**Hand-over after the customer visit: self-cleaning cat litter box with deodorizer**

The customer builds pet equipment for a large pet-products manufacturer. They want a mains-powered box for homes with several cats that removes the clumps by itself and keeps the smell down. Volume is 20,000 a year. The contract is renewed every year, so bought parts should be ordinary types that a second source can supply.

**Cats and litter**
- Cats weigh 1.5 to 10 kg. They get inside, and some will sit on top.
- The way in must be at least 200 mm high and wide, with a step no higher than 300 mm, because some of the cats are old.
- It holds 5 litres of clumping litter, with grains up to 3 x 12 mm. With 1.5 kg of wet clumps, that makes 5.7 kg to clean in one go.
- A cleaning cycle takes 60 s at most.
- Waste room is at least 8 litres, lined with a plain 10-litre bag.

**Size and supply**
- At most 950 x 620 x 660 mm high, and 15 kg with the adapter.
- It runs from the manufacturer's own 12 V, 24 W adapter, which has a 5.5 x 2.1 mm barrel plug.
- It takes the carbon cartridge that they already sell, 110 x 110 x 20 mm.

**Safety**
- No cycle may start with a cat inside or at the entry.
- A paw caught where waste leaves the litter space must stop the machine even if the controller has failed.
- Nothing may run with the housing off.

**Use and care**
- It stands indoors on a hard floor, among litter dust, urine and ammonia.
- The owner must be able to take out whatever touches the litter, for washing, without tools.

---

**What has to turn, and how hard**

The moving load is 5.7 kg, or 56 N. A cat adds 98 N, but only at rest. I first compare two ways to clean. A rake in a fixed tray fits the limits easily: 5 litres at 50 mm deep need only 320 x 320 mm. But it drags wet clumps along a wet floor, and its drive lies beside the litter. A turning drum lets gravity do the sifting and keeps the drive outside, so I take the drum, with a level axis along the body.

The bed's centre lies about 150 mm from the axis, and litter slips at about 40 degrees: 56 N x 0.15 m x sin 40° = 5.4 N m. With rollers and unbalance I plan for 6.5 N m.

**Stacking a drum over a drawer under a 300 mm step**

The drawer's floor is 58 mm above the ground and its rim 122 mm; only its front panel stands higher. Nothing over it hangs below 143, so a heaped drawer still comes out. The drum is 402 mm across and its underside is at 161, which puts the axis at 362. The lip of its mouth is 90 mm below the axis, so the step is 272 mm. Five litres lie 30 mm under that lip, and 21 mm with their clumps.

The limits would take a drum a tenth larger, which a big cat would like. Drum and upper shell together weigh about 7.6 kg. Their surface would grow by up to 21%, or 1.6 kg, which uses up the whole allowance of 15 kg. I stay at 402. The closed end tapers to leave room for a sloping top, with the fan under it.

**Sifting, dumping and getting the litter back**

The drum turns 192 degrees. A hinged screen falls shut, litter runs through its 6 x 23 mm slots into a 5.7 litre pocket, and clumps roll over the screen onto the pocket wall. At the dump this wall slopes 70 degrees. Two fences at about 60 degrees lead the clumps to a 228 x 150 mm port. Along a fence the pull is 0.81 of the weight and the two contact forces sum to 0.81, so clumps slide up to a friction of about 1.

A fixed screen would be simpler, but all the litter would have to return through the slots, and damp lumps would stay behind it. The hinged one swings aside. The drum overshoots home by 40 degrees and comes back, which levels the bed.

A seamless TPE basin covers the bed and the drum's joint. It is moulded over an ABS frame that keeps its rim on the wall when the drum is upside down.

**Driving at the rim**

A motor on the axis would need the full 6.5 N m and would block the view for a motion sensor. At the rim, a 16-tooth pinion on a 216-tooth ring gives 13.5:1. A 37 mm gearmotor of 0.9 N m at 20 rpm then gives 0.9 x 13.5 x 0.85 = 10.3 N m, 1.6 times the need. The cycle covers 192 + 232 + 40 = 464 degrees at 8.8 degrees/s, or 53 s.

At the current limit the drum sees about 18 N m, which is 83 N at the teeth. On the 8 mm wide acetal ring that is 83 / (8 x 2 x 0.46) = 11 MPa. The pinion is sintered stainless steel.

The drum runs on four acetal rollers under its two necks. A cat on the mouth's lip puts about 105 N on a front roller. The pinion can also lift: 83 x sin 47° + 30 x cos 47° = 81 N, against about 31 N of empty drum. A sprung acetal latch therefore hooks into the front neck, and the entry ring backs it while the dome is on.

The closed end needs a hold too. With an empty drum at stall, the pinion lifts about the front latch with 81 N x 0.11 m = 8.9 N m, and the drum's weight holds with only 31 N x 0.23 m = 7.1 N m. That leaves 1.8 / 0.5 = 3.6 N at the hub. An acetal catch bridges the hub and snaps into two grooves in its stand. Its legs let go at about 11 N, so a finger can lift it off. It must be tested at stall.

**Paws, hands and the stop chain**

Before the current limit acts, 18 N m is 90 N at the drum's wall. The port closes against a plate on two bending necks, which should trip at about 7 N. It works one normally closed switch for each direction. Both switches lie in the motor's lead, each bridged by a diode, so an open switch cuts only the direction that closes on the paw. No firmware is involved.

The motor bridge's supply also runs through a loop in the dome's spring contacts: no dome, no motion. A transistor feeds both bridge and fan, and conducts only while the drawer's reed sensor is closed: no drawer, no motion either. The sensor alone carries 0.5 A, too little for the motor's 1.6 A. Load cells over the feet, infrared beams across the entry and the motion sensor hold off a cycle through the controller.

**A top that carries a cat and lets air out**

The fan blows air up through the cartridge, and it leaves under the lid's edge. Hollow posts on the rim prop the lid. If all of 100 N lands on the middle of one rib, 295 mm between supports, the moment is 7,400 N mm. The rib is 2.6 x 22 mm on average, so on its own it sees 35 MPa. The plate under it lowers that.

One foot stands near each corner. A cat on the sill is about 135 mm outside the line between the front feet: 98 N x 0.135 m = 13 N m, against 129 N x 0.28 m = 36 N m from the box's own weight, taken at its middle. One at the lid's low end is about 105 mm outside the rear feet: 10 N m against 129 x 0.215 = 28 N m. With both corners of one long side bare, the weight would hold with only 129 x 0.13 = 17 N m, less than the 2 x 98 x 0.11 = 22 N m of a cat landing on the sill. Tipping must be tested at both ends.

**Materials and tools for 20,000 a year**

At this volume every rigid plastic piece is injection moulded.
- Shells, cradle and drum halves are ABS, which stays flat at this size.
- Drawer, bag frame, pocket wall and screen are PP, which urine doesn't attack. The two long pieces in the drum have 1.1 mm of play at each end, because PP shrinks and grows more than ABS.
- Gear, rollers, side hub, latch and hub catch are acetal.
- Beam covers and button are PC.

Walls are mostly 2 to 3.7 mm, with draft along each pull. Slides form only the side openings: drawer window, socket, entry, button, drum port and the stand's sole. The motor bracket is stamped from galvanised steel. Soles and the foam wire seal are die-cut.

**Bought parts and wiring**

Gearmotor, 60 mm fan, 34 mm load cells, microswitches, reed sensor, magnets and connectors are catalogue types. No wire goes onto the drum: three magnets pass three Hall switches for home, dump and overshoot.

The main board sits at the closed end under an unvented cover, and its leads pass slits in the foam seal. Saddles hold the leads clear of drum and drawer. On the main board, supply and sensor leads have connector families of their own. The motor, drawer and both pinch leads share one two-way type, and the beams and load cells one three-way type, so they must be checked before power-up.

At the limit the supply gives 1.6 A to the motor, 0.13 A to the fan and 0.15 A to the 5 V rail: 1.88 of 2 A.

**Building it and washing it**

Load cells, feet, socket and bin sensors go on the tub, then the cradle with its pinch plate. Board, drive, rollers and hub stand follow from above. The drum is closed on the bench, lowered in, caught at the hub and latched. Dome, lid and drawer come last. The owner lifts off the dome and the hub's catch, pulls the latch aside with about 12 N and lifts out the drum.

**Check against the brief**

- Size: met, about 835 x 546 x 597 mm over the entry ring, of 950 x 620 x 660.
- Mass: about 13.6 kg with adapter; to be weighed.
- Way in: met, 226 mm high and at least as wide at the drum's mouth, against 200. Step: met, 272 mm of 300.
- Litter, 5 litres and 5.7 kg turning: met, 10.3 N m against 6.5.
- Grains: met, slots 6 x 23 mm for 3 x 12.
- Cycle: 53 s at nominal speed; to be tested with its pauses under load.
- Waste: met for room, about 490 x 297 x 62 mm = 9 litres against 8; missed for the bag. The drawer's rim is about 1.6 m round, a plain 10-litre bag only about 0.9 m.
- Adapter: 1.88 of 2 A at the nominal current limit. The limit's tolerance and the lamps must fit into the 0.12 A left, or the shunt must be raised. Plug and cartridge: met, with a 5.5 x 2.1 mm socket and a box 111 mm square inside.
- Smell: not shown; the fan's flow through the cartridge has to be measured.
- Dust, urine and ammonia: not shown. Ammonia attacks PC, so the beam covers and the button must become acrylic; boards, contacts and motor are to be tested in it.
- Cat inside: the necks are drafted, so a front roller takes its 105 N near one edge. That contact has to be worked out; the cradle under the rollers is to be tested. Sensing 1.5 kg with four 50 kg cells is to be tested.
- Cat on top: not shown. The bare rib's 35 MPa is close to the yield of ABS, about 40 MPa, and a cat may sleep there for hours. Landing at least doubles the load. The rib has to be worked out with its plate for both, and deepened if it falls short; the rim, the lid, the dome's ledge and tipping are to be tested.
- Caught paw at the port: hard-wired; the trip force is to be tested. Other gaps rely on the controller; the entry's beams must also cut the motor bridge without it, and how the drum then backs off a paw has to be worked out.
- Cat at the entry: missed for a head above the beams, which cross only 18 mm above the drum's lip. A second pair must watch there; its supports, its notches in the entry ring and its plugs have to be worked out.
- Housing off: met for the dome and the drawer, without firmware; missed for the lid. A missing lid stops nothing, though the fan stays behind its grille. A second reed sensor must open the drawer's transistor there too; its place, clear of the lid's own magnets, and its lead through the dome's contacts have to be worked out.
- Washing without tools: met for the drum with all that is in it, and for the drawer; missed for the cradle's drop opening, which waste also touches and which is wiped in place. A loose, soft sleeve must line it and, once the drum is out, bend past the pinch plate that overhangs it, at the cost of one more mould. Stray litter also crosses the cradle's gear trough and latch well; the customer must say whether wiping will do there.
- Second sources: ordinary types; suppliers still to be confirmed.
- Volume: met by the processes chosen; not costed.

Weak spots, all still open:
- The drum is tight for a 10 kg cat. The customer must say whether it will do; a larger one needs lighter shells.
- There is no brake; gearbox friction and the shorted motor hold the drum. If a test shows that the gearbox alone can't hold a full drum off a caught paw, 6.5 / 0.2 = 32.5 N, a self-locking worm gearmotor must replace it. Its motor lies across the shaft, so the bay must change with it.
- Nothing senses a hub catch that is left off after a wash. With clean litter in the drum, (31 + 41) N x 0.23 m = 17 N m holds the closed end down against 8.9 N m, so only an empty drum can lift. The controller must therefore refuse to turn an empty drum. The load cells also weigh the waste in the drawer, so how it can tell litter from waste has to be worked out.

The model that follows doesn't have the lid's sensor, the entry's second beams and hard-wired stop, the drop opening's sleeve, the acrylic beam covers and button or a bag that fits the drawer. Its release waits for these, for the drum's hold, for the tests of tipping and of the hub's catch and for the other open points above. Would you take a bag 1.6 / 2 = 0.8 m wide when flat instead of the 10-litre one?

design.py (build123d, millimetres) builds the pieces and their assembly, and ends with product, the parts list, where each made piece names the folder of its shop programs. Its other words: bodies: what moves as one, the first standing still; joins: how the copies of a body hold; joints: a tree, each at 0 in the pose drawn; after: joints that move first; holds_by: the pair that keeps a setting, or hand, or load; loose: taken away before the rest moves; flexible: thin and springy; stops: copies that meet at the end of a range; couples: gears, screws, belts and cables; followers: pushed along until they touch; cables: drawn only; order: each copy with the way it comes from, and how far; show: about six seconds of the product at work; comes_out: pulls right out; limbs: a latch, tab or flap that bends as part of its piece; carries: the load of its use; yearly: how many are made in a year; spec: the ratings, loads, sizes and flows of such a product; drives: what moves each axis; tools: tool points with their payload. Part 1 of 4:

FILE: design.py
import functools
import math

from build123d import *


def sin(angle):
    return math.sin(math.radians(angle))


def cos(angle):
    return math.cos(math.radians(angle))


def tan(angle):
    return math.tan(math.radians(angle))


def polar(angle, r):
    """y and z from the drum's axis, at an angle from the bottom toward +y."""
    return r * sin(angle), -r * cos(angle)


# Mouldings and their screws
WALL = 3
DRAFT = 1
RIB_DRAFT = 0.55
SHUT_DRAFT = 4  # where steel shuts on steel
ROUND, RIB_ROUND = WALL / 2, 1.2  # inside corners between walls, and the roots of ribs
PCB = 1.6
PILOT = {2.2: 1.7, 2.9: 2.3, 3.5: 2.8}  # for thread-forming screws
CLEAR = {2.2: 2.5, 2.9: 3.2, 3.5: 3.9, 3: 3.4, 4: 4.4}
BOSS = {2.2: 2.5, 2.9: 3.2, 3.5: 3.8}  # radius at the tip
HEAD = {2.2: (4.2, 1.8), 2.9: (5.5, 2.4), 3.5: (6.6, 2.9), 3: (5.6, 2.4), 4: (8, 3.1)}
LEAD_HOLE, LEAD_SLOT = 10, 17  # the hole passes a three-way plug, the slot one of six ways

# Dome: the lid's end is -x, the entry's +x
FULL = 2.9  # how full the plan is; 2 would be an ellipse
STEP = 15  # degrees between the stations round the plan
SEAM = 184
DOME_WALL = 3.7
HEM_H, HEM_IN = 3.5, 1.8  # the lower edge turns in toward the seam
DOME_ROWS = [(SEAM, 416, 273), (250, 413, 271), (315, 406, 266), (405, 387, 251), (467, 363, 230), (528, 317, 193), (560, 279, 163), (585, 235, 129), (600, 200, 104)]  # z, half length, half width
CREASE = [  # station, height of the crease, where its line meets the lid's lip, depth of the hollow inside the crease, crown
    (0, 577, 0, 0, 16), (15, 578, 7, 0, 15), (30, 581, 14, 4, 11), (45, 584, 21, 12, 9), (60, 581, 30, 16, 8), (75, 564, 42, 17, 6), (90, 532, 56, 14, 5),
    (105, 498, 74, 10, 4), (120, 466, 97, 6, 3), (135, 440, 126, 2, 2), (150, 428, 146, 0, 2), (165, 421, 164, 0, 2), (180, 418, 180, 0, 2)]
CREASE_BLEND = 5
DOME_RIBS = (30, 70, 110, 150, 210, 250, 290, 330)  # they stand on the tub's lip
FINGER_W, FINGER_REACH, FINGER_Z = 104, 30, 424

# Lid and rim, in the lid's sloping plane
LID_TILT = 20
LID_PLANE = Plane((-142, 0, 513), x_dir=(cos(LID_TILT), 0, sin(LID_TILT)), z_dir=(-sin(LID_TILT), 0, cos(LID_TILT)))
LID_A, LID_B, LID_WALL = 189, 180, 2.6
LID_ROWS = [(0, 0, LID_A, LID_B), (23, -2.5, 186, 178), (36.5, -18, 152, 126)]  # height, shift, half axes
NOTCH_W, NOTCH_H = 156, 20
LINE_AT, LINE_ANGLE, LINE_L, LINE_W, LINE_DEPTH = (18, 24), -38, 112, 1.6, 0.4  # the fine line in the lid's top
LIP, LIP_H = 8, -3  # the dome's lip round the lid
SEAT, SEAT_H = 5, -6.5  # the rim's seat inside that lip
SEAT_LEDGE = 22
SPRUE_HOLE, SPRUE_AT = 8, LID_PLANE.from_local_coords((LID_A - 2, 0, SEAT_H))  # in the ledge, where the sprue is drilled out
STRUT_W, STRUT_ANGLE = 18, 12  # two struts cross the opening and lead the melt to the low end
RIM_T, RIM_RING, RIM_RING_H = 2.5, 5, 3
LID_RESTS = (10, 70, 140, 220, 290, 350)  # one beside each of the rim's screws
RIM_SCREWS = [((LID_A - 12) * cos(a), (LID_B - 12) * sin(a)) for a in LID_RESTS]
RIM_RIBS, RIM_POST = (-34.8, RIM_SCREWS[1][0]), 6.5  # across the rim, unbroken beside the hollow posts; one runs through the wall of the cartridge's box, one from screw to screw
LID_MAGNETS = [(RIM_RIBS[k] + RIM_POST, v) for k, v in ((0, -85), (0, 85), (1, 0))]  # three pairs of about 10 N
LID_MAGNET_D, LID_MAGNET_T, LID_MAGNET_GAP, LID_LIFT = 8, 3, 0.2, 120
LID_MAGNET_H = LID_ROWS[-1][0] - LID_WALL - LID_MAGNET_T
RIM_MAGNET_H = LID_MAGNET_H - LID_MAGNET_GAP - LID_MAGNET_T
FILTER_U, FILTER, FILTER_T, FILTER_H = -92, 110, 20, 6
FAN_U, FAN, FAN_T, FAN_PITCH, FAN_BORE, FAN_HUB = -105, 60, 15, 50, 57, 29  # 60 mm axial fan
FAN_SCREWS = [(FAN_U + u * FAN_PITCH / 2, v * FAN_PITCH / 2) for u in (-1, 1) for v in (-1, 1)]

# Button, in a plane that touches the dome's side
BUTTON_TILT = 8.5
BUTTON_PLANE = Plane((0, -260.7, 354), x_dir=(1, 0, 0), z_dir=(0, -cos(BUTTON_TILT), sin(BUTTON_TILT)))
BEZEL_R, LENS_R, LENS_H, BEZEL_H, BEZEL_SEAT = 36, 29, 9, 1.8, -1.2
BEZEL_BORE, BEZEL_TUBE, BEZEL_BACK, BEZEL_BOSS = 30.3, 32.2, -12, 33
HOUSING_T, HOUSING_W, HOUSING_TOP, HOUSING_FOOT, BUTTON_TRAVEL = 2.5, 80, 38, -106, 1.1
BUTTON_BOARD_H = BEZEL_BACK - HOUSING_T - PCB
BUTTON_BOARD, BUTTON_TONGUE = (-38, 38, -76, 26), (15.2, HOUSING_FOOT)  # the tongue carries the contact lands: its half width and its end
FORK_TOP, FORK_KNEE, FORK_FLARE, FORK_T, FORK_H, FORK_PLAY = -80, -96, 6, 2, 14, 0.2  # two cheeks of the housing slide down over the contact block
BUTTON_HOLES = [(-BEZEL_BOSS, 0), (BEZEL_BOSS, 0), (-24, -66), (24, -66)]
GATE_FLAT = 29.3  # on the button's skirt; it keeps the gate's vestige 1 clear of the bezel
TACT, TACT_H, TACT_BODY = 6, 4.7, 3.5  # 6 x 6 x 5 long-travel switch, which sits pressed by 0.3
FAN_PLUG = (0, -45)

# Tub and feet
BAND_TOP, TUB_LIP_TOP = 176, 196
TUB_ROWS = [(51, 1.5, 18, 354, 228), (79, 1, 8, 384, 251), (130, 0, 4, 390, 256), (140, 0, 3, 393, 258), (149, 0, 2, 399, 262), (157, 0, 0, 409, 269), (BAND_TOP, 0, 0, 410, 269.5)]  # z, fall toward +x in degrees, shift, half length, half width
TUB_OFFSETS = [(1, 0.4), (0.4, 1), (0.1, 1), (0.4, 1), (0.6, 0.9), (0.7, 1.45), (0, 1.5)]  # each row's move up and in, for 1 mm of wall
TUB_LIP = (407.8, 267.3)
FEET = [(-215, -118, 31, 49), (275, -165, 24, 27), (290, 145, 24, 33), (-215, 150, 24, 33)]  # x, y, radius and height of the collar; one near each corner
LARGE_FOOT_R, SMALL_FOOT_R, STEP_R, STEP_H, FOOT_GAP, FOOT_WALL = 33, 23.5, 28, 5, 1.5, 2.5
SOLE_D, SOLE_HOLE, SOLE_T = 40, 14, 1.5
CELL_R, CELL_T, CELL_SCREW, CELL_SEAT, CELL_LEAD = 17, 2.5, 14.2, 4, -6  # 34 mm half-bridge load cell with potted gauges
POSTS = [(-285, -115), (-285, 115), (-168, 0), (-110, -185), (-110, 185), (244, -189), (244, 189)]
DRAIN, DRAIN_X, TUB_SPRUE_X = 10, 364, 50  # a drain at the floor's low end, and one where the sprue is drilled out
KERB_H, KERB_T = 5, 2.2  # round the load cells' wells
JACK_X, JACK_Y, JACK_Z, NICHE_W, NICHE_TOP = -170, 222, 100, 44, 122  # DC socket 5.5 x 2.1, M12

# Drawer
DRAWER_BACK, DRAWER_HALF, DRAWER_LOW, DRAWER_TOP, DRAWER_KNEE, DRAWER_WALL, DRAWER_DRAFT = -115, 152, 58, 122, 72, 2.2, 1.5
DRAWER_PLAY, RUNNER_Y, RUNNER_START, RUNNER_END, GUIDE_TOP, GUIDE_END, DRAWER_OUT = 1, 110, -90, 330, 70, 195, 530
PULL_W, PULL_REACH, PULL_H = 100, 19, 20
LINER_T, FRAME_T, FRAME_DEPTH, FRAME_PLAY, FRAME_RIB = 0.15, 2, 12, 0.4, 4
FRAME_RIBS_X, FRAME_RIBS_Y = (-50, 60, 170, 280), (-70, 70)
WAY_OUT = 143  # the window's top; nothing over the drawer hangs lower
MAGNET_D, MAGNET_T = 10, 4
CATCH_X, CATCH_R, CATCH_Z, CATCH_FLOOR, CATCH_GAP = DRAWER_BACK - 8, 7, DRAWER_TOP - 5.2, 1.1, 0.8
POST_X, POST_TOP = CATCH_X - 3, CATCH_Z - CATCH_FLOOR - CATCH_GAP  # the post's magnet lies further in, and draws the drawer against its stop
FLAG_Y, REED_L, REED_W, REED_H, REED_FLANGE, REED_PITCH = 60, 23, 14, 6, 3, 14  # a second magnet stands over one end of a reed sensor while the drawer is shut
REED_X, REED_Y, REED_Z = CATCH_X - REED_W / 4, FLAG_Y + 8, CATCH_Z - CATCH_FLOOR - 2 - REED_H

# Drum, about its own axis
AXIS_Z = 362
DRUM_END, SHOULDER, CONE_END, JOINT, MOUTH_SHOULDER, MOUTH = -180, -137, 36, 205, 298, 320  # along x
REAR_NECK_R, SHOULDER_R, CONE_R, DRUM_R, DRUM_ROUND, FRONT_NECK_R = 100, 140, 199, 201, 53, 140
LIP_R = 90  # the mouth's lip on the litter's side; 5 litres lie 120 from the axis, and 111 with their clumps
BED_X = 90
FLANGE_R, FLANGE_PLAY, DRUM_SCREW_R, DRUM_SCREW_COUNT, WEB = 209, 1.4, 205.5, 10, 3
DRUM_PEG, DRUM_PEG_ANGLES = 3, (0, 108, 288)  # in radial slots they centre and clock the ring gear and the open half, whatever these shrink
GEAR_SLOT, FLANGE_SLOT = 2.2, 1
DRUM_SCREW_ANGLES = [(k + 0.5) * 360 / DRUM_SCREW_COUNT for k in range(DRUM_SCREW_COUNT)]
DRUM_SCREWS = [polar(angle, DRUM_SCREW_R) for angle in DRUM_SCREW_ANGLES]
DUMP, OVERSHOOT = 192, -40
MAGNETS = [(0, 50), (DUMP, 68), (OVERSHOOT, 86)]  # angle and radius of the home, dump and overshoot magnets
POCKET_ANGLE, POCKET_N, POCKET_T, POCKET_EDGE, POCKET_KEY, POCKET_KEY_AT = 122, 102, 2.5, 47, 2.2, -45  # the pocket holds 5.7 litres, and its wall slopes 70 degrees at the dump
POCKET_TAB = 173.5  # a tab on the wall's foot lies between the drum's flanges, so that both ends are free to grow
POCKET_RIBS, POCKET_FOOT_RIB = (-50, 20, 100, 170, 240), [(-95, -90), (30, -149), (255, -149)]
PORT_ANGLE, PORT_X, PORT_W = POCKET_ANGLE + 90, (-45, JOINT - 22), 150  # the pocket wall's face runs straight out through it
FENCES, FENCE_LOW, FENCE_H, FENCE_RISE, FENCE_T = [((-130, 35), (PORT_X[0] + 8, -134)), ((291, 35), (PORT_X[1] - 8, -166))], 24, 45, 100, 3  # at 60 degrees; clumps slide along them up to a friction of 1
SCREEN_AT, SCREEN_T, SCREEN_PIN, SOCKET_H, END_PLAY = 50, 2.5, 4.4, 10, 1.1  # shut, the screen lies flush with the pocket wall; the play is at each end
SCREEN_Y, SCREEN_Z = (n + t for n, t in zip(polar(POCKET_ANGLE, POCKET_N + SCREEN_T / 2), polar(POCKET_ANGLE - 90, SCREEN_AT)))
SCREEN_SHUT, SCREEN_OPEN = 90 - POCKET_ANGLE, 85.4  # from hanging plumb, 14 clear of the bed: against the drum's wall, and against the fences
SCREEN_RIB_T, SCREEN_RIB_H, SCREEN_RIB_END, SCREEN_RIB_RUN = 2, 18, 7, 90  # on the pocket's side of the top edge; it runs down toward both pins
SLOT_W, SLOT_L, SLOT_PITCH, SLOT_ROW = 6, 23, 9, 26
PAD_RIM, PAD_T, PAD_GAP, PAD_LIP, PAD_FRAME_T, PAD_FRAME_H = -102, 3.5, 0.25, 0.4, 2, 20  # the rim stands 18 above the bed
PAD_LUG, PAD_LUGS_X, PAD_LUG_Y = 7, (-60, 15, 258), 50
HUB_R, HUB_BORE, HUB_FLANGE_R, HUB_L, HUB_T = 30, 19, 38, 5, 2.5
FRESNEL_D, FRESNEL_T, FRESNEL_X = 42, 0.6, DRUM_END + 1.2
HUB_SCREWS = [polar(a, 24.6) for a in (60, 180, 300)]
ENTRY_X, ENTRY_R, ENTRY_FLANGE_R, ENTRY_DRAFT, BARB, BARB_W = MOUTH + 3, 135, 149, 1.5, 1.1, 14
BARBS = [(-90, 369), (0, 409), (90, 369)]  # angle and x
ENTRY_REST_X, ENTRY_ROUND, ENTRY_LEAD_IN = 355, 0.9, 1.3
LATCH_X, LATCH_Z, LATCH_W, LATCH_T, LATCH_HOOK, LATCH_RAMP, LATCH_FOOT, LATCH_FOOT_W = MOUTH + 2, 172, 26, 2.8, 6.5, 10, 18, 52
LATCH_H = AXIS_Z - FRONT_NECK_R + WALL + 1.2 - LATCH_Z  # the hook lies just clear in the front neck, 4.5 deep
LATCH_HOLES, LATCH_ROOT, LATCH_SWING = [(6, -19), (6, 19)], 6, 6
LATCH_GATE_ROOM = 1.5  # in the latch's well, for the gate's vestige on the foot's toe

# Drive
MODULE, RING_TEETH, PINION_TEETH, PINION_SHIFT, GEAR_W, BACKLASH, PINION_ANGLE = 2, 216, 16, 0.3, 8, 0.4, -47
MESH_PLAY = 0.3  # on the centre distance, for the ring's run-out and growth
PINION_Y, PINION_DROP = polar(PINION_ANGLE, MODULE * ((RING_TEETH + PINION_TEETH) / 2 + PINION_SHIFT) + MESH_PLAY)
PINION_Z = AXIS_Z + PINION_DROP
MOTOR_X, MOTOR_D, MOTOR_OFF, MOTOR_GEARS, MOTOR_CAN, MOTOR_CAN_L, MOTOR_RING = JOINT - 13, 37, 7, 26.5, 34.5, 30.8, 31  # 37 mm spur gearmotor
SHAFT_D, SHAFT_FLAT, SHAFT_L, FLAT_L, MOTOR_BOSS, MOTOR_BOSS_H, TERMINAL = 6, 5.5, 21, 12, 12, 6, 11
MOTOR_SCREWS = [(-MOTOR_OFF + MOTOR_RING / 2 * cos(a), MOTOR_RING / 2 * sin(a)) for a in (60, 120, 240, 300)]
BRACKET_T, BRACKET_W, BRACKET_DROP, BRACKET_TOP, BRACKET_TOP_W, BRACKET_KNEE, BRACKET_FOOT, BRACKET_BEND = 2, 64, 26, 21, 34, -14, 26, 2
BRACKET_HOLES, BRACKET_DOWELS = ([(-16, -MOTOR_OFF + side * y) for side in (-1, 1)] for y in (26, 14))
BRACKET_PEG = 4  # two pegs of the cradle fix the mesh
PINION_HUB, PINION_END, SET_SCREW_Z, SET_SCREW_L = 7, 22.5, 19, 4
ROLLER_R, ROLLER_W, ROLLER_TREAD, ROLLER_PIN, ROLLER_PIN_L, ROLLER_X = 14, 12, 8, 5, 18, (-153.5, 311.5)
NECKS, ROLLER_ANGLES = (REAR_NECK_R, FRONT_NECK_R), (37, 47)
ROLLERS = [(x, side * (r + ROLLER_R) * sin(a), AXIS_Z - (r + ROLLER_R) * cos(a)) for x, r, a in zip(ROLLER_X, NECKS, ROLLER_ANGLES) for side in (-1, 1)]

# Cradle and what it carries
DECK, CRADLE_LOW, CRADLE_FLANGE, CRADLE_ROWS = 240, 161, (403.5, 263), [(392, 251), (388, 247)]
BOWL_GAP, BOWL_ROUND, TROUGH_X, TROUGH_R, TROUGH_SLOT, ENTRY_TROUGH_R = 6, 2, (JOINT - 15, JOINT + 13), 222, 45, 144
DROP_X, DROP_Y, CHUTE_Y, CHUTE_LOW = (PORT_X[0] - 12, PORT_X[1] + 2), -120, (124, 202), WAY_OUT  # the chute stays 32 or more from the drum
BAY_X, BAY_Y, BAY_FLOOR, BAY_HOLE = (MOTOR_X - 86, MOTOR_X + 29), (-215, -141), PINION_Z - BRACKET_DROP, (MOTOR_X - 76, PINION_Y - MOTOR_OFF)
DRIVE_COVER_SCREWS, COVER_T = [(BAY_X[0] - 10, -205), (BAY_X[1] + 10, -205)], 2
SKIRT_T, SKIRT_H, SKIRT_PLAY, SKIRT_Y = 1.6, 7, 0.8, -175.3
PINCH_X, PINCH_Y, PINCH_Z, PINCH_T, PINCH_NOSE = sum(DROP_X) / 2, 214, DECK + 7, 3, 9
PINCH_NECK, PINCH_NECK_W, PINCH_NECK_T, PINCH_FOOT = 14, 20, 2, 13  # about 7 N at its edge trips it
PINCH_HOLES = [(side * 65, (PINCH_NECK + PINCH_FOOT) / 2) for side in (-1, 1)]
FIN_Y, FIN_W, FIN_T, FIN_L, FIN_HEEL = -4.3, 24, 3.4, 48, 0.4
PINCH_SWING = 4.4  # a heel lands on the switch's own case with the lever 7.9 from the holes; it switches at 8.8 +/- 0.8
SUB_MICROSWITCH_LEVER_HX = -8.6  # lever's hinge along x
SUB_MICROSWITCH_LEVER_HY = 7.6  # lever's hinge above the mounting holes
SUB_MICROSWITCH_LEVER_REACH = 16  # lever's length from its hinge
SUB_MICROSWITCH_LEVER_LIFT = 12.5  # lever's slope at rest
SUB_MICROSWITCH_LEVER_WIDE = 3.6  # lever width
SUB_MICROSWITCH_LEVER_ROLLER = 0  # roller diameter, 0 for a plain lever
SUB_MICROSWITCH_LEVER_RISE = 0  # roller's axis above the lever
SUB_MICROSWITCH_LEVER_L = 19.8  # case length
SUB_MICROSWITCH_LEVER_H = 10.2  # case height
SUB_MICROSWITCH_LEVER_T = 6.4  # case thickness
SUB_MICROSWITCH_LEVER_BELOW = 2.9  # mounting holes above the case's foot
SUB_MICROSWITCH_LEVER_PITCH = 9.5  # between the mounting holes
SUB_MICROSWITCH_LEVER_HOLE = 2.35  # mounting hole
SUB_MICROSWITCH_LEVER_PX = -2.5  # plunger from the middle, along x
SUB_MICROSWITCH_LEVER_PD = 2  # plunger diameter
SUB_MICROSWITCH_LEVER_TX = [-8, 0.8, 8]  # terminals along x
SUB_MICROSWITCH_LEVER_TERM_W = 3.2  # terminal width
SUB_MICROSWITCH_LEVER_TERM_L = 6.4  # terminal length
SUB_MICROSWITCH_LEVER_TERM_T = 0.5  # terminal thickness
SUB_MICROSWITCH_LEVER_EYE = 1.6  # hole in the terminal, 0 for none
SUB_MICROSWITCH_LEVER_FREE = 11.21  # lever's top at rest, above the holes
SWITCH_Z, SWITCH_X = 207, SUB_MICROSWITCH_LEVER_HX + SUB_MICROSWITCH_LEVER_REACH * cos(SUB_MICROSWITCH_LEVER_LIFT)
SWITCH_Y = FIN_T / 2 + SUB_MICROSWITCH_LEVER_FREE - (PINCH_Z - SWITCH_Z + (SUB_MICROSWITCH_LEVER_T - SUB_MICROSWITCH_LEVER_WIDE) / 2) * tan(RIB_DRAFT)
SWITCHES = [(PINCH_X - side * SWITCH_X, PINCH_Y + FIN_Y + side * SWITCH_Y) for side in (-1, 1)]  # for the return and for the dump; both levers' tips lie on the fin
BEAM_L, BEAM_W, BEAM_HOLE, BEAM_LED, BEAM_LED_H, BEAM_BOX, BEAM_BOX_H, BEAM_T, BEAM_PLUG, BEAM_WALL = 44, 23, 17.5, 6, 2, 27, 8, 1.6, 3.5, 1.3
BIN_BEAM_X, BIN_BEAM_Y, BIN_BEAM_Z = sum(PORT_X) / 2, 168, DRAWER_TOP + 1.5  # the beam crosses 3 over the bag frame and 16 under the way out
MOUTH_BEAM_X, MOUTH_BEAM_Y, MOUTH_BEAM_Z = 334, 140, 286
STAND_X, STAND_W, STAND_FOOT, STAND_FLARE, STAND_HOLE = DRUM_END - 1, 98, -226, 38, -217
STAND_SCREWS = [(x, y) for x in (-197, -217) for y in (-33, 33)]
HUB_CATCH_LEG, HUB_CATCH_TOP, HUB_CATCH_HOOK = 2, 62, -14  # thickness of its legs; heights of its top and its hooks from the drum's axis
SENSOR_X, SENSOR_BOARD, SENSOR_HOLES, SENSOR_PLUG = -194, (-18, 18, -112, 14), [(-12, -46), (12, -86)], (0, -104)
MAIN_X, MAIN_Z, MAIN_W, MAIN_L, PLUG_ROW, WIRE_SLOT, WIRE_SLOT_W = -300, 246, 70, 120, 29, 54, 11
MAIN_HOLES = [(x, y) for x in (-30, 30) for y in (-55, 55)]
MAIN_PLUGS = {  # JST PH, 2.0 pitch, but for the supply and the sensors: ways, side of the board, y
    "motor": (2, 1, -44), "hood": (6, 1, -32), "bin left": (3, 1, -19), "mouth left": (3, 1, -9.5), "sensors": (6, 1, 3), "pinch return": (2, 1, 14.5), "pinch dump": (2, 1, 22.5), "bin right": (3, 1, 31.5),
    "mouth right": (3, 1, 41), "cell 1": (3, -1, -36), "cell 2": (3, -1, -24), "cell 3": (3, -1, -12), "cell 4": (3, -1, 12), "drawer": (2, -1, 24), "supply": (2, -1, 36)}
PLUG_H, SUPPLY_PLUG_H, SENSOR_PLUG_H = 8, 9.8, 5.6
OWN_PLUGS = {"supply": ("Supply plug", SUPPLY_PLUG_H), "sensors": ("Sensor plug", SENSOR_PLUG_H)}  # JST XH, 2.5 pitch, and ZH, 1.5 pitch: these leads fit no other header
COVER_W, COVER_H, COVER_SCREW, BUZZER, SOUND_HOLE = 134, 38, 73.5, (-15, 14), 3
SEAL_W, SEAL_T, SEAL_ROUND, SEAL_SLIT, SEAL_BOSS = 126, 2, 8, 1, 7
SEAL_HOLES = [(side * WIRE_SLOT, y, 3.7 if side > 0 or use == "supply" else 3) for use, (_, side, y) in MAIN_PLUGS.items()]
CONTACT_Y, CONTACT_SCREW, CONTACT_H, CONTACT_PITCH, CONTACT_WAYS = -239, 21.5, 14, 5, 6
CONTACT_LEAVES = [(k - (CONTACT_WAYS - 1) / 2) * CONTACT_PITCH for k in range(CONTACT_WAYS)]
CONTACT_HALF = CONTACT_LEAVES[-1] + 3.5
CONTACT_V = (DECK + CONTACT_H - BUTTON_PLANE.origin.Z - BUTTON_BOARD_H * sin(BUTTON_TILT)) / cos(BUTTON_TILT)
SADDLE_W, SADDLE_H, SADDLE_T, SADDLE_BASE = 18, 16, 1.2, 1.5
DOME_LIFT = 420


# Features that many pieces share

def outline(points):
    """A sketch through corners (x, y) or (x, y, radius)."""
    with BuildSketch() as sketch:
        with BuildLine():
            Polyline(*[p[:2] for p in points], close=True)
        make_face()
        for x, y, radius in (p for p in points if len(p) > 2 and p[2] > 0):
            fillet(sketch.vertices().sort_by_distance((x, y, 0))[0], radius)
    face = sketch.sketch.face()
    return face if face.normal_at().Z > 0 else -face


def oblong(x0, x1, y0, y1, radius=0):
    return outline([(x0, y0, radius), (x1, y0, radius), (x1, y1, radius), (x0, y1, radius)])


def oval(a, b, shift=0):
    return Face(Wire([Edge.make_ellipse(a, b)])).moved(Pos(shift, 0))


def prism(face, root, tip, draft=0.0, on=Plane.XY, mode=Mode.ADD):
    """The face extruded from root to tip, narrowing by the draft."""
    face = on.offset(root).from_local_coords(face if tip > root else -face)
    extrude(face, abs(tip - root), taper=draft, mode=mode)


def pad(x0, x1, y0, y1, root, tip, radius=0, draft=DRAFT, on=Plane.XY, mode=Mode.ADD):
    prism(oblong(min(x0, x1), max(x0, x1), min(y0, y1), max(y0, y1), radius), root, tip, draft, on, mode)


def turned(points, at=((0, 0),), on=Plane.XY, mode=Mode.ADD):
    """A profile (r, z) revolved about the plane's normal, at each of the places."""
    body = Solid.revolve(Plane.XZ.from_local_coords(points if isinstance(points, Face) else outline(points)), 360, Axis.Z)
    add([body.moved(on.location * Pos(x, y)) for x, y in at], mode=mode)


def pegs(at, radius, root, tip, draft=RIB_DRAFT, on=Plane.XY, mode=Mode.ADD):
    """Round pegs of that radius at the tip, wider toward the root."""
    turned([(0, root), (radius + abs(tip - root) * tan(draft), root), (radius, tip), (0, tip)], at, on, mode)


def bores(at, d, start, end, on=Plane.XY):
    pegs(at, d / 2, start, end, 0, on, Mode.SUBTRACT)


def pilots(at, screw, mouth, floor, on=Plane.XY):
    """Pilot holes with a lead-in."""
    r, way = PILOT[screw] / 2, math.copysign(0.4, floor - mouth)
    turned([(0, mouth), (r + 0.4, mouth), (r, mouth + way), (r, floor), (0, floor)], at, on, Mode.SUBTRACT)


def bosses(at, screw, root, tip, floor, on=Plane.XY):
    pegs(at, BOSS[screw], root, tip, on=on)
    pilots(at, screw, tip, floor, on)


def edges_at(part, level, axis=Axis.Z):
    """The edges that lie in one plane across the axis."""
    return ShapeList(e for e in part.edges() if all(abs((e @ t).dot(axis.direction) - level) < 0.001 for t in (0, 0.3, 0.7)))


def rims_at(part, x, *radii):
    """The circles about the drum's axis at that x."""
    return [e for e in edges_at(part, x, Axis.X).filter_by(GeomType.CIRCLE) if any(abs(e.radius - r) < 0.5 for r in radii)]


def ovals(rows, mode=Mode.ADD, on=Plane.XY):
    """A ruled loft through ellipses (height, shift, half axes)."""
    loft([on.offset(h).from_local_coords(oval(a, b, shift)) for h, shift, a, b in rows], ruled=True, mode=mode)


def plan_point(a, b, angle, z):
    r = (abs(cos(angle)) ** FULL + abs(sin(angle)) ** FULL) ** (-1 / FULL)
    return Vector(a * r * cos(angle), b * r * sin(angle), z)


def ring(points):
    """A closed spline through the stations."""
    points = points[9:] + points[:9]
    return Wire([Edge.make_spline(points, periodic=True, parameters=list(range(len(points) + 1)))])


def plan(z, fall, shift, a, b):
    points = [plan_point(a, b, angle, z) + Vector(shift, 0, 0) for angle in range(0, 360, STEP)]
    return Face(ring([p - Vector(0, 0, p.X * tan(fall)) for p in points]))


def plans(rows, mode=Mode.ADD):
    """A ruled loft through plans (z, half length, half width)."""
    loft([plan(z, 0, 0, a, b) for z, a, b in rows], ruled=True, mode=mode)


# Dome

def dome_size(z):
    """Half length and half width at a height, on a smooth curve through the rows."""
    rows = DOME_ROWS
    k = max(0, min(sum(row[0] <= z for row in rows) - 1, len(rows) - 2))
    h = rows[k + 1][0] - rows[k][0]
    t = (z - rows[k][0]) / h

    def slope(j, i):
        low, high = max(j - 1, 0), min(j + 1, len(rows) - 1)
        spans = [(rows[n + 1][0] - rows[n][0], rows[n + 1][i] - rows[n][i]) for n in range(low, high)]
        return sum(rise / run ** 2 for run, rise in spans) / sum(1 / run for run, _ in spans)

    return [(1 + 2 * t) * (1 - t) ** 2 * rows[k][i] + t * (1 - t) ** 2 * h * slope(k, i) + t * t * (3 - 2 * t) * rows[k + 1][i] + t * t * (t - 1) * h * slope(k + 1, i) for i in (1, 2)]


def dome_point(angle, z):
    return plan_point(*dome_size(z), angle, z)


def meridian(angle, top, lip_angle, hollow, crown):
    """The dome's line at one station: eight points up the wall, one in the crease, seven over the deck to the lip."""
    crease = dome_point(angle, top)
    lip = LID_PLANE.from_local_coords(((LID_A + LIP) * cos(lip_angle), (LID_B + LIP) * sin(lip_angle), LIP_H))
    below = top - CREASE_BLEND * 0.01 / (crease - dome_point(angle, top - 0.01)).length
    wall = [dome_point(angle, SEAM + (below - SEAM) * share) for share in (0, 0.17, 0.34, 0.5, 0.64, 0.77, 0.89, 1)]
    start = CREASE_BLEND / (lip - crease).length
    deck = [crease + (lip - crease) * t + Vector(0, 0, crown * 4 * t * (1 - t) - hollow * 9.5 * t * (1 - t) ** 3) for t in (start + (1 - start) * k / 6 for k in range(7))]
    return wall + [(wall[-1] + crease * 2 + deck[0]) / 4] + deck


@functools.cache
def dome_skin(inset=0.0):
    """The dome as one solid, lofted in four bands: hem, wall, crease and deck."""
    grid = [meridian(*row) for row in CREASE + [(360 - a, z, 360 - lip, hollow, crown) for a, z, lip, hollow, crown in CREASE[-2:0:-1]]]
    count, last = len(grid), len(grid[0]) - 1

    def point(i, j, inset=inset):
        p = grid[i][j]
        if j == last:
            return p - LID_PLANE.z_dir * inset * 1.15
        ahead = (grid[i][j + 1] - p).normalized() if j != 7 else Vector()
        behind = (p - grid[i][j - 1]).normalized() if j not in (0, 9) else Vector()
        around = (grid[(i + 1) % count][j] - grid[i - 1][j]) * 8 - (grid[(i + 2) % count][j] - grid[i - 2][j])
        normal = around.cross(ahead + behind).normalized()
        return p - (normal if j else Vector(normal.X, normal.Y, 0)) * inset

    rings = [ring([point(i, j) for i in range(count)]) for j in range(last + 1)]
    hem = ring([point(i, 0, inset - 0.1 if inset else HEM_IN) - Vector(0, 0, HEM_H) for i in range(count)])
    bands = [Shell.make_loft(band).face() for band in ([hem, rings[0]], rings[:8], rings[7:10], rings[9:])]
    return Solid(Shell([Face(hem), *bands, Face(rings[-1])])).fix()


def finger_pocket(z, grow):
    """Plan of the pocket under the lid's low edge."""
    a, b = (LID_A + LIP) * cos(LID_TILT) + 2, LID_B + LIP + 2
    with BuildSketch() as sketch:
        Ellipse(a + FINGER_REACH + grow, b + FINGER_REACH + grow)
        Ellipse(a - grow, b - grow, mode=Mode.SUBTRACT)
        Rectangle(2 * a, FINGER_W + 2 * grow, align=(Align.MAX, Align.CENTER), mode=Mode.INTERSECT)
    return sketch.sketch.face().moved(Pos(LID_PLANE.from_local_coords((0, 0, LIP_H)).X, 0, z))


@functools.cache
def dome_form(inset=0.0):
    """The skin with the finger pocket; further in, also with the ledge that carries the rim."""
    with BuildPart() as pocket:
        loft([finger_pocket(FINGER_Z - inset, inset), finger_pocket(FINGER_Z + 36, inset + 2)], ruled=True)
        fillet(edges_at(pocket, FINGER_Z - inset), ROUND + inset / 2)
    with BuildPart() as form:
        add(dome_skin(inset))
        if inset:
            ovals([(SEAT_H - inset + rise, 0, LID_A + LIP + 1 + rise, LID_B + LIP + 1 + rise) for rise in (0, 12)], Mode.SUBTRACT, LID_PLANE)
            fillet(form.edges(Select.NEW), ROUND)
        add(pocket.part, mode=Mode.SUBTRACT)
        if inset:
            fillet(form.edges(Select.NEW), RIB_ROUND)
    return form.part


@functools.cache
def seat_cut():
    """The rim's seat with its opening and screw holes, all drafted for an upright pull."""
    rise, middle = 30, SEAT_H - DOME_WALL / 2
    lean = rise * tan(LID_TILT + 2 * DRAFT)
    with BuildPart() as opening:
        ovals([(h, (h - middle) * tan(LID_TILT), LID_A - SEAT_LEDGE + h / 30, LID_B - SEAT_LEDGE + h / 30) for h in (SEAT_H - DOME_WALL, SEAT_H)], on=LID_PLANE)
        for side in (-1, 1):
            pad(-2 * LID_A, 0, -STRUT_W / 2, STRUT_W / 2, FINGER_Z, SPRUE_AT.Z + 5, on=Plane((SPRUE_AT.X, 0, 0), x_dir=(cos(STRUT_ANGLE), side * sin(STRUT_ANGLE), 0), z_dir=(0, 0, 1)), mode=Mode.SUBTRACT)
    with BuildPart() as cut:
        ovals([(SEAT_H, 0, LID_A + SEAT, LID_B + SEAT), (SEAT_H + rise, lean / 2, LID_A + SEAT + lean / 2, LID_B + SEAT + 2.5)], on=LID_PLANE)
        add(opening.part)
        for u, v in RIM_SCREWS:
            ovals([(h, (h - middle) * tan(LID_TILT), 2.2 + (h - middle) / 40, 1.7 + (h - middle) / 40) for h in (SEAT_H - DOME_WALL, SEAT_H)], on=LID_PLANE.shift_origin(LID_PLANE.from_local_coords((u, v, 0))))
    return cut.part


def entry_radius(x):
    return ENTRY_R + (x - ENTRY_X) * tan(ENTRY_DRAFT)


def entry_chamfer(angle, radius):
    """Four points along the lead-in at one angle: inside the hole, where it starts, where it leaves the skin, and far outside."""
    out, centre = Vector(0, *polar(angle, 1)), Vector(ENTRY_X, 0, AXIS_Z)
    wall = Axis(centre + out * radius, Vector(1, 0, 0) + out * tan(ENTRY_DRAFT))
    edge, normal = max(dome_skin().find_intersection_points(wall), key=lambda hit: hit[0].X)
    start = edge - wall.direction * ENTRY_LEAD_IN
    end = edge + (out - Vector(normal.dot(out) / normal.X, 0, 0)).normalized() * ENTRY_LEAD_IN
    return centre + out * (radius - 3), start * 1.5 - end * 0.5, end * 1.5 - start * 0.5, Vector(480, 0, AXIS_Z) + out * (radius + 8)


@functools.cache
def entry_cut():
    """The entry's hole. Its lead-in lies under the ring's flange and clears that flange's rounded root."""
    radius = entry_radius(ENTRY_X) + WALL + 0.3
    with BuildPart() as cut:
        pegs([(0, AXIS_Z)], radius, 480, ENTRY_X, ENTRY_DRAFT, Plane.YZ)
        add(Solid.make_loft([ring(list(points)) for points in zip(*(entry_chamfer(angle, radius) for angle in range(0, 360, STEP)))], ruled=True))
    return cut.part


@functools.cache
def button_cut():
    """The bezel's seat and hole, with two notches that key it."""
    level = Plane(BUTTON_PLANE.from_local_coords((0, 0, -2.7)), x_dir=(1, 0, 0), z_dir=(0, -1, 0))
    with BuildPart() as cut:
        pegs([(0, 0)], BEZEL_R + 0.4, 90, BEZEL_SEAT, BUTTON_TILT + DRAFT, BUTTON_PLANE)
        pegs([(0, 0)], BEZEL_TUBE + 0.4, 20, -9, DRAFT, level)
        pegs(BUTTON_HOLES[:2], BOSS[2.2] + 0.4, 20, -9, DRAFT, level)
    return cut.part


def lip_station(angle):
    """A level plane on the outside of the tub's lip, with x pointing outward."""
    along = plan_point(*TUB_LIP, angle + 0.5, 0) - plan_point(*TUB_LIP, angle - 0.5, 0)
    return Plane(plan_point(*TUB_LIP, angle, 0), x_dir=(along.Y, -along.X, 0), z_dir=(0, 0, 1))


@functools.cache
def dome_room():
    """The dome's inside, with its ribs."""
    with BuildPart() as rib:  # stands on the lip and centres on it
        pad(-3.2, 16, -1.9, 1.9, 320, SEAM + 4, draft=RIB_DRAFT)
        prism(outline([(-5, TUB_LIP_TOP), (0.3, TUB_LIP_TOP), (0.5, SEAM + 6), (1.8, SEAM + 3), (-5, SEAM + 3)]), -3, 3, on=Plane.XZ, mode=Mode.SUBTRACT)
    with BuildPart() as room:
        add(dome_form(DOME_WALL))
        add([rib.part.moved(lip_station(angle).location) for angle in DOME_RIBS], mode=Mode.SUBTRACT)
    return room.part


def make_dome():
    with BuildPart() as dome:
        add(dome_form())
        add(dome_room(), mode=Mode.SUBTRACT)
        add([seat_cut(), entry_cut(), button_cut()], mode=Mode.SUBTRACT)
        bores([(SPRUE_AT.X, 0)], SPRUE_HOLE, SPRUE_AT.Z - 8, SPRUE_AT.Z + 4)
    return dome.part


@functools.cache
def entry_skin(shift, inset=0.0):
    """The dome's skin, moved along x, as seen from the drum's axis."""
    return dome_skin(inset).moved(Pos(shift, 0, -AXIS_Z))


def barb_windows(depth):
    """Windows in the entry ring's flange for the steel that forms the barbs."""
    for angle, x in BARBS:
        side = entry_radius(x) + WALL
        pad(side - 2, side + 4, -BARB_W / 2 - 2, BARB_W / 2 + 2, x + 12, x - depth, draft=SHUT_DRAFT, on=drum_plane(angle), mode=Mode.SUBTRACT)


BEAM_NOTCH_Z = MOUTH_BEAM_Z + PCB + BEAM_LED_H - AXIS_Z
ENTRY_NOTCHES = [  # in the tube's inner end: y and z from and to, and x of the floor
    (-ENTRY_R - WALL, ENTRY_R + WALL, BEAM_NOTCH_Z - 7, BEAM_NOTCH_Z + 7, MOUTH_BEAM_X + BEAM_LED + 6),  # the beams pass here
    (-LATCH_W / 2 - 1, LATCH_W / 2 + 1, -ENTRY_R - WALL - 2, 3 - ENTRY_R, LATCH_X + LATCH_T + 2)]  # keeps the drum's latch shut while the dome is on


def make_entry_ring():
    with BuildPart() as tube:
        pegs([(0, 0)], ENTRY_R + WALL, 430, ENTRY_X, ENTRY_DRAFT, Plane.YZ)
    with BuildPart() as flange:
        pegs([(0, 0)], ENTRY_FLANGE_R, ENTRY_X, 430, RIB_DRAFT, Plane.YZ)
        add(entry_skin(0.2), mode=Mode.SUBTRACT)
        add(tube.part)
        fillet([e for e in flange.edges().filter_by(GeomType.BSPLINE) if math.hypot((e @ 0.5).Y, (e @ 0.5).Z) < ENTRY_FLANGE_R - 1], ENTRY_ROUND)
        barb_windows(15)
    with BuildPart() as barbs:
        for angle, x in BARBS:
            side, across = entry_radius(x) + WALL, Plane((0, 0, 0), x_dir=(1, 0, 0), z_dir=(0, *polar(angle + 90, 1)))
            prism(outline([(x - 11, side - 1.5), (x, side + BARB), (x + 13, side + BARB), (x + 13, side - 1.5)]), -BARB_W / 2, BARB_W / 2, on=across)
        add(entry_skin(-0.3, DOME_WALL), mode=Mode.INTERSECT)
    with BuildPart() as entry:
        add([tube.part, flange.part, barbs.part])
        add(entry_skin(3.4), mode=Mode.INTERSECT)
        pegs([(0, 0)], ENTRY_R, 430, ENTRY_X, ENTRY_DRAFT, Plane.YZ, Mode.SUBTRACT)
        for *sides, floor in ENTRY_NOTCHES:
            pad(*sides, ENTRY_X, floor, draft=SHUT_DRAFT, on=Plane.YZ, mode=Mode.SUBTRACT)
    return entry.part


# Lid, rim and deodorizer

@functools.cache
def lid_form(inset=0.0):
    moves = [(0, 1), (0.65, 0.95), (1, 0.25)]
    with BuildPart() as form:
        ovals([(h - down * inset, shift, a - inward * inset, b - inward * inset) for (h, shift, a, b), (down, inward) in zip(LID_ROWS, moves)])
        fillet([e for e in form.edges() if e.bounding_box().min.Z > 5 and e.bounding_box().size.Z < 0.1], 3.2 - inset)
    return form.part


def notch_cut(mode=Mode.SUBTRACT):
    prism(oval(NOTCH_W / 2, NOTCH_H), -LID_A - 60, -LID_A + 30, on=Plane.YZ, mode=mode)


def make_lid():
    with BuildPart() as lid:
        add(lid_form())
        add(lid_form(LID_WALL), mode=Mode.SUBTRACT)
        notch_cut()
        line = Plane((*LINE_AT, LID_ROWS[-1][0]), x_dir=(cos(LINE_ANGLE), sin(LINE_ANGLE), 0), z_dir=(0, 0, 1))
        pad(-LINE_L / 2, LINE_L / 2, -LINE_W / 2, LINE_W / 2, 0, -LINE_DEPTH, draft=30, on=line, mode=Mode.SUBTRACT)
        pegs(LID_MAGNETS, LID_MAGNET_D / 2 + 1.4, LID_MAGNET_H + LID_MAGNET_T, LID_MAGNET_H)
        bores(LID_MAGNETS, LID_MAGNET_D + 0.1, LID_MAGNET_H, LID_MAGNET_H + LID_MAGNET_T)
    return lid.part


def make_rim():
    face, sunk, post = SEAT_H + RIM_T, SEAT_H + RIM_T / 2, RIM_MAGNET_H + LID_MAGNET_T
    a, b, half = LID_A - RIM_RING, LID_B - RIM_RING, FILTER / 2 + 0.5
    with BuildPart() as rim:
        ovals([(face, 0, a + 0.1, b + 0.1), (RIM_RING_H, 0, a, b)])
        ovals([(face, 0, a - 2, b - 2), (RIM_RING_H, 0, a - 1.9, b - 1.9)], Mode.SUBTRACT)
        for u in RIM_RIBS:  # they carry a cat on the lid to the dome's ledge
            end = b * math.sqrt(1 - (u / a) ** 2) - 0.7
            pad(u - 1.4, u + 1.4, -end, end, face, FILTER_H + 12, draft=RIB_DRAFT)
            for side in (-1, 1):
                prism(outline([(side * (end + 2), RIM_RING_H), (side * (end - 3), RIM_RING_H), (side * (end - 14), FILTER_H + 13), (side * (end + 2), FILTER_H + 13)]), u - 2, u + 2, on=Plane.YZ, mode=Mode.SUBTRACT)
        pad(FILTER_U - half - 2.2, FILTER_U + half + 2.2, -half - 2.2, half + 2.2, face, FILTER_H + 12, 6, RIB_DRAFT)  # the cartridge's box
        pad(FILTER_U - half - 0.2, FILTER_U + half + 0.2, -half - 0.2, half + 0.2, FILTER_H + 12, face, 4, RIB_DRAFT, mode=Mode.SUBTRACT)
        prism(oval(LID_A + SEAT - 0.5, LID_B + SEAT - 0.5), SEAT_H, face)
        fillet(edges_at(rim, face).sort_by(SortBy.LENGTH)[:-1], RIB_ROUND)  # the roots of ring, ribs and box
        for side in (-1, 1):
            for u in (FILTER_U - 40, FILTER_U + 40):
                pad(u - 0.9, u + 0.9, side * (half - 10), side * (half + 1), sunk, FILTER_H, draft=RIB_DRAFT)
        for angle in LID_RESTS:  # the lid lies on these and centres on their steps; the air leaves between them
            rest = Plane((a * cos(angle), b * sin(angle), 0), x_dir=(b * cos(angle), a * sin(angle), 0), z_dir=(0, 0, 1))
            pad(-1, RIM_RING, -1.3, 1.3, sunk, 0, draft=RIB_DRAFT, on=rest)
            pad(-1, 1.7, -1.2, 1.2, face, RIM_RING_H - 0.3, draft=3, on=rest)
        pegs(LID_MAGNETS, LID_MAGNET_D / 2 + 2, sunk, post, 2)  # hollow posts carry the magnets and prop the lid's top
        pegs(LID_MAGNETS, LID_MAGNET_D / 2, SEAT_H, RIM_MAGNET_H - 2, 2, mode=Mode.SUBTRACT)
        bores(LID_MAGNETS, LID_MAGNET_D + 0.1, post, RIM_MAGNET_H)
        with BuildSketch(Plane.XY.offset(SEAT_H)):  # the fan's grille
            with Locations((FAN_U, 0)):
                for radius in (FAN_BORE / 2, FAN_BORE / 2 - 7.5):
                    Circle(radius)
                    Circle(radius - 5.5, mode=Mode.SUBTRACT)
                Rectangle(FAN, 3, mode=Mode.SUBTRACT)
                Rectangle(3, FAN, mode=Mode.SUBTRACT)
        extrude(amount=RIM_T, mode=Mode.SUBTRACT)
        pegs(FAN_SCREWS, BOSS[3.5], face, FILTER_H)
        pilots(FAN_SCREWS, 3.5, SEAT_H, FILTER_H - 1.6)
        pegs(RIM_SCREWS, BOSS[2.9], sunk, RIM_RING_H + 3)
        pilots(RIM_SCREWS, 2.9, SEAT_H, RIM_RING_H + 1)
    return rim.part


def make_cartridge():  # honeycomb of activated carbon
    with BuildPart() as cartridge:
        with BuildSketch():
            RectangleRounded(FILTER, FILTER, 4)
            with GridLocations(11, 11, 9, 9):
                Circle(3.5, mode=Mode.SUBTRACT)
        extrude(amount=FILTER_T)
    return cartridge.part


def make_fan_frame():
    with BuildPart() as frame:
        with BuildSketch():
            RectangleRounded(FAN, FAN, 4)
            Circle(FAN_BORE / 2, mode=Mode.SUBTRACT)
            with GridLocations(FAN_PITCH, FAN_PITCH, 2, 2):
                Circle(2.15, mode=Mode.SUBTRACT)
        extrude(amount=FAN_T)
        with BuildSketch():
            Circle(FAN_HUB / 2)
            with PolarLocations((FAN_HUB + FAN_BORE) / 4, 3, -90):
                Rectangle((FAN_BORE - FAN_HUB) / 2 + 2, 3.8)
        extrude(amount=2.4)
    return frame.part


def make_fan_rotor():
    low, high, tip = 2.8, FAN_T - 0.5, FAN_BORE / 2 - 0.8
    with BuildPart() as blade:
        for r, lean in ((FAN_HUB / 2 - 1.5, 48), (tip + 2, 28)):
            half = (high - low - 1.5) / sin(lean) / 2 * 0.94
            with BuildSketch(Plane((r, 0, (low + high) / 2), (0, cos(lean), sin(lean)), (1, 0, 0))):
                with BuildLine():
                    ThreePointArc((-half, 0), (0, half * 0.14 + 0.9), (half, 0))
                    ThreePointArc((half, 0), (0, half * 0.14), (-half, 0))
                make_face()
        loft()
        pegs([(0, 0)], tip, low, high, 0, mode=Mode.INTERSECT)
    with BuildPart() as rotor:
        turned([(0, low), (FAN_HUB / 2, low), (FAN_HUB / 2, high, 1), (0, high)])
        with PolarLocations(0, 7):
            add(blade.part)
    return rotor.part


# Button

def make_bezel():
    with BuildPart() as bezel:
        turned([(LENS_R + 0.3, BEZEL_SEAT), (LENS_R + 0.4, BEZEL_H, 0.5), (BEZEL_R - 3, BEZEL_H, 2), (BEZEL_R - 0.1, 0.3), (BEZEL_R, BEZEL_SEAT), (BEZEL_TUBE, BEZEL_SEAT),
                (BEZEL_TUBE - 0.15, BEZEL_BACK), (BEZEL_BORE + 0.15, BEZEL_BACK), (BEZEL_BORE, BEZEL_SEAT)])
        bosses(BUTTON_HOLES[:2], 2.2, BEZEL_SEAT, BEZEL_BACK, BEZEL_BACK + 8)
    return bezel.part


@functools.cache
def lens_profile():
    foot, stem = BEZEL_BACK + BUTTON_TRAVEL, BEZEL_BACK - HOUSING_T + TACT_H
    with BuildSketch() as sketch:
        with BuildLine():
            crown = TangentArc((0, LENS_H), (LENS_R - 0.2, BEZEL_H + 0.4), tangent=(1, 0))
            skirt = Polyline(crown @ 1, (LENS_R, BEZEL_SEAT), (BEZEL_BORE - 0.35, BEZEL_SEAT), (BEZEL_BORE - 0.2, foot), (LENS_R - 0.8, foot), (LENS_R - 1.8, 0.4))
            hollow = TangentArc((1.3, LENS_H - 2.1), skirt @ 1, tangent=(1, -0.02))
            Polyline(hollow @ 0, (1.1, stem), (0, stem), (0, LENS_H))
        make_face()
        fillet(sketch.vertices().sort_by_distance(skirt @ 1)[0], ROUND)
    return sketch.sketch.face()


def make_button():
    foot = BEZEL_BACK + BUTTON_TRAVEL
    with BuildPart() as button:
        turned(lens_profile())
        pad(GATE_FLAT - 1.9, GATE_FLAT - 0.7, -7.5, 7.5, BEZEL_SEAT, foot, draft=RIB_DRAFT)  # keeps the wall behind the flat
        pad(GATE_FLAT, BEZEL_R, -LENS_R, LENS_R, 0, foot, draft=RIB_DRAFT, mode=Mode.SUBTRACT)
    return button.part

def make_button_housing():
    half, back, gap = HOUSING_W / 2, BEZEL_BACK - HOUSING_T, CONTACT_HALF + FORK_PLAY
    cheek = [(gap, FORK_TOP, 0.6), (gap, FORK_KNEE, 6), (gap + FORK_FLARE, HOUSING_FOOT + 1.2, 0.6), (gap + FORK_FLARE + FORK_T + 0.3, HOUSING_FOOT + 1.2, 0.5), (gap + FORK_T, FORK_KNEE + 0.5, 4), (gap + FORK_T, FORK_TOP, 0.6)]
    with BuildPart() as housing:
        for side in (-1, 1):  # rails that bear on the dome's wall
            pad(side * (half - 2.6), side * (half - 0.2), -HOUSING_TOP, HOUSING_TOP - 1, BEZEL_BACK, 0)
        add(dome_skin(DOME_WALL).moved(BUTTON_PLANE.location.inverse() * Pos(0, 0.05, 0)), mode=Mode.INTERSECT)
        pad(-half, half, HOUSING_FOOT, HOUSING_TOP, BEZEL_BACK - HOUSING_T, BEZEL_BACK, 0.8, 0)
        fillet(edges_at(housing, BEZEL_BACK).filter_by(Axis.Y).sort_by(lambda edge: abs(edge.center().X))[:2], RIB_ROUND)
        for side in (-1, 1):
            pad(side * (half - 2.4), side * (half - 0.4), HOUSING_FOOT + 3, 1 - HOUSING_TOP, BEZEL_BACK, BEZEL_BACK + 2)
        for side in (-1, 1):  # the fork sets each land over its own leaf before they touch
            prism(outline([(side * x, y, radius) for x, y, radius in cheek]), back, back - FORK_H, RIB_DRAFT)
        fillet([e for e in edges_at(housing, back) if abs(e.center().X) < half - 2 and HOUSING_FOOT + 1 < e.center().Y < FORK_TOP + 1], FORK_T * 0.4)
        bores([(0, 0)], 2 * LENS_R - 6, BEZEL_BACK - HOUSING_T, BEZEL_BACK)
        bores([FAN_PLUG], 12, BEZEL_BACK - HOUSING_T, BEZEL_BACK)
        bores(BUTTON_HOLES[:2], CLEAR[2.2], BEZEL_BACK - HOUSING_T, BEZEL_BACK)
        pegs(BUTTON_HOLES[2:], BOSS[2.2], BEZEL_BACK, BEZEL_BACK + 5.5)
        pilots(BUTTON_HOLES[2:], 2.2, BEZEL_BACK - HOUSING_T, BEZEL_BACK + 5.5)
    return housing.part


def make_tact_body():
    with BuildPart() as body:
        pad(-TACT / 2, TACT / 2, -TACT / 2, TACT / 2, 0, TACT_BODY, draft=0)
        for y in (-2.25, 2.25):
            pad(-4.5, 4.5, y - 0.35, y + 0.35, 0, 0.3, draft=0)
        bores([(0, 0)], 3.6, TACT_BODY - 0.8 - BUTTON_TRAVEL, TACT_BODY)
    return body.part


def make_tact_knob():
    with BuildPart() as knob:
        turned([(0, TACT_BODY - 0.8), (1.75, TACT_BODY - 0.8), (1.75, TACT_H, 0.2), (0, TACT_H)])
    return knob.part


# Tub and feet

def tub_rows(inset):
    return [(z + up * inset, fall, shift, a - inward * inset, b - inward * inset) for (z, fall, shift, a, b), (up, inward) in zip(TUB_ROWS, TUB_OFFSETS)]


def floor_height(x):
    return TUB_ROWS[0][0] - x * tan(TUB_ROWS[0][1])


@functools.cache
def tub_form(inset=0.0):
    """The tub as one solid, with the wells over the feet and the socket's niche."""
    rows = [plan(*row) for row in tub_rows(inset)]
    bands = [Shell.make_loft([row.outer_wire() for row in band]).face() for band in (rows[:2], rows[1:3], rows[2:6], rows[5:])]
    with BuildPart() as niche:
        pad(JACK_X - NICHE_W / 2 - inset, JACK_X + NICHE_W / 2 + inset, JACK_Y - inset - (JACK_Z - 40) * tan(DRAFT), 300, 40, NICHE_TOP + inset, 5 + inset)
        fillet(edges_at(niche, NICHE_TOP + inset), ROUND + inset)
    with BuildPart() as form:
        add(Solid(Shell([rows[0], *bands, rows[-1]])).fix())
        if inset:
            floor, chamfer_top, _, cove_top, _ = form.edges().filter_by(lambda edge: edge.is_closed).sort_by(Axis.Z)
            fillet([floor, chamfer_top, cove_top], WALL)
        for x, y, radius, low in FEET:
            if inset:
                top, floor = floor_height(x) + 8, low + CELL_SEAT + 1.5 + inset
                turned([(0, top), (radius - inset + (top - floor) * tan(DRAFT), top), (radius - inset, floor, RIB_ROUND), (0, floor)], [(x, y)])
            else:
                turned([(0, floor_height(x) + 8), (radius + 0.6, floor_height(x) + 8), (radius, low, 1), (radius - 2.6, low), (radius - 2.8, low + CELL_SEAT + 1.5, RIB_ROUND), (0, low + CELL_SEAT + 1.5)], [(x, y)])
                fillet(form.edges(Select.NEW), RIB_ROUND)
        add(niche.part, mode=Mode.SUBTRACT)
        if inset:
            fillet(form.edges(Select.NEW), RIB_ROUND)
    return form.part


def drawer_half(z):
    return DRAWER_HALF - (DRAWER_TOP - z) * tan(DRAWER_DRAFT)


@functools.cache
def window_cut():
    """The drawer's opening."""
    low, start, end = DRAWER_LOW - DRAWER_PLAY, RUNNER_END + 1, 470
    flare = (end - start) * tan(RIB_DRAFT)
    lower, upper = drawer_half(low) + DRAWER_PLAY + flare, drawer_half(WAY_OUT) + DRAWER_PLAY + flare
    with BuildPart() as cut:
        prism(outline([(-lower, low - flare), (lower, low - flare), (upper, WAY_OUT + flare), (-upper, WAY_OUT + flare)]), end, start - 16, RIB_DRAFT, Plane.YZ)
    return cut.part


JACK_PLANE = Plane((JACK_X, JACK_Y, JACK_Z), x_dir=(-1, 0, 0), z_dir=(0, cos(DRAFT), -sin(DRAFT)))


@functools.cache
def jack_cut():
    with BuildPart() as cut:
        with BuildSketch(Plane((JACK_X, JACK_Y - WALL - 0.2, JACK_Z), x_dir=(-1, 0, 0), z_dir=(0, 1, 0))):
            Circle(6.15)
            Rectangle(14, 11.3, mode=Mode.INTERSECT)
        extrude(amount=110)
    return cut.part


def cell_screws(x, y):
    return [(x, y - CELL_SCREW), (x, y + CELL_SCREW)]


def both_sides(points):
    return [(x, side * y) for x, y in points for side in (-1, 1)]


BIN_BEAM_SCREWS = both_sides([(BIN_BEAM_X - BEAM_HOLE, BIN_BEAM_Y), (BIN_BEAM_X + BEAM_HOLE, BIN_BEAM_Y)])
REED_HOLES = [(-REED_W / 4, side * REED_PITCH / 2) for side in (-1, 1)]
REED_SCREWS = [(REED_X + x, REED_Y + y) for x, y in REED_HOLES]


def plinth(screws, top):
    """A hollow stand on the tub's floor, with a boss for each of two screws."""
    (x0, y0), (x1, y1) = screws
    floor, roof = floor_height((x0 + x1) / 2), top - 9
    for inset, root, mode in ((0, floor + WALL / 2, Mode.ADD), (2.4, floor - 2, Mode.SUBTRACT)):
        reach = 7 - inset + (roof - root) * tan(2)
        pad(x0 - reach, x1 + reach, y0 - reach, y1 + reach, root, roof - inset, reach - 1, 2, mode=mode)
    bosses(screws, 2.9, roof, top, roof)
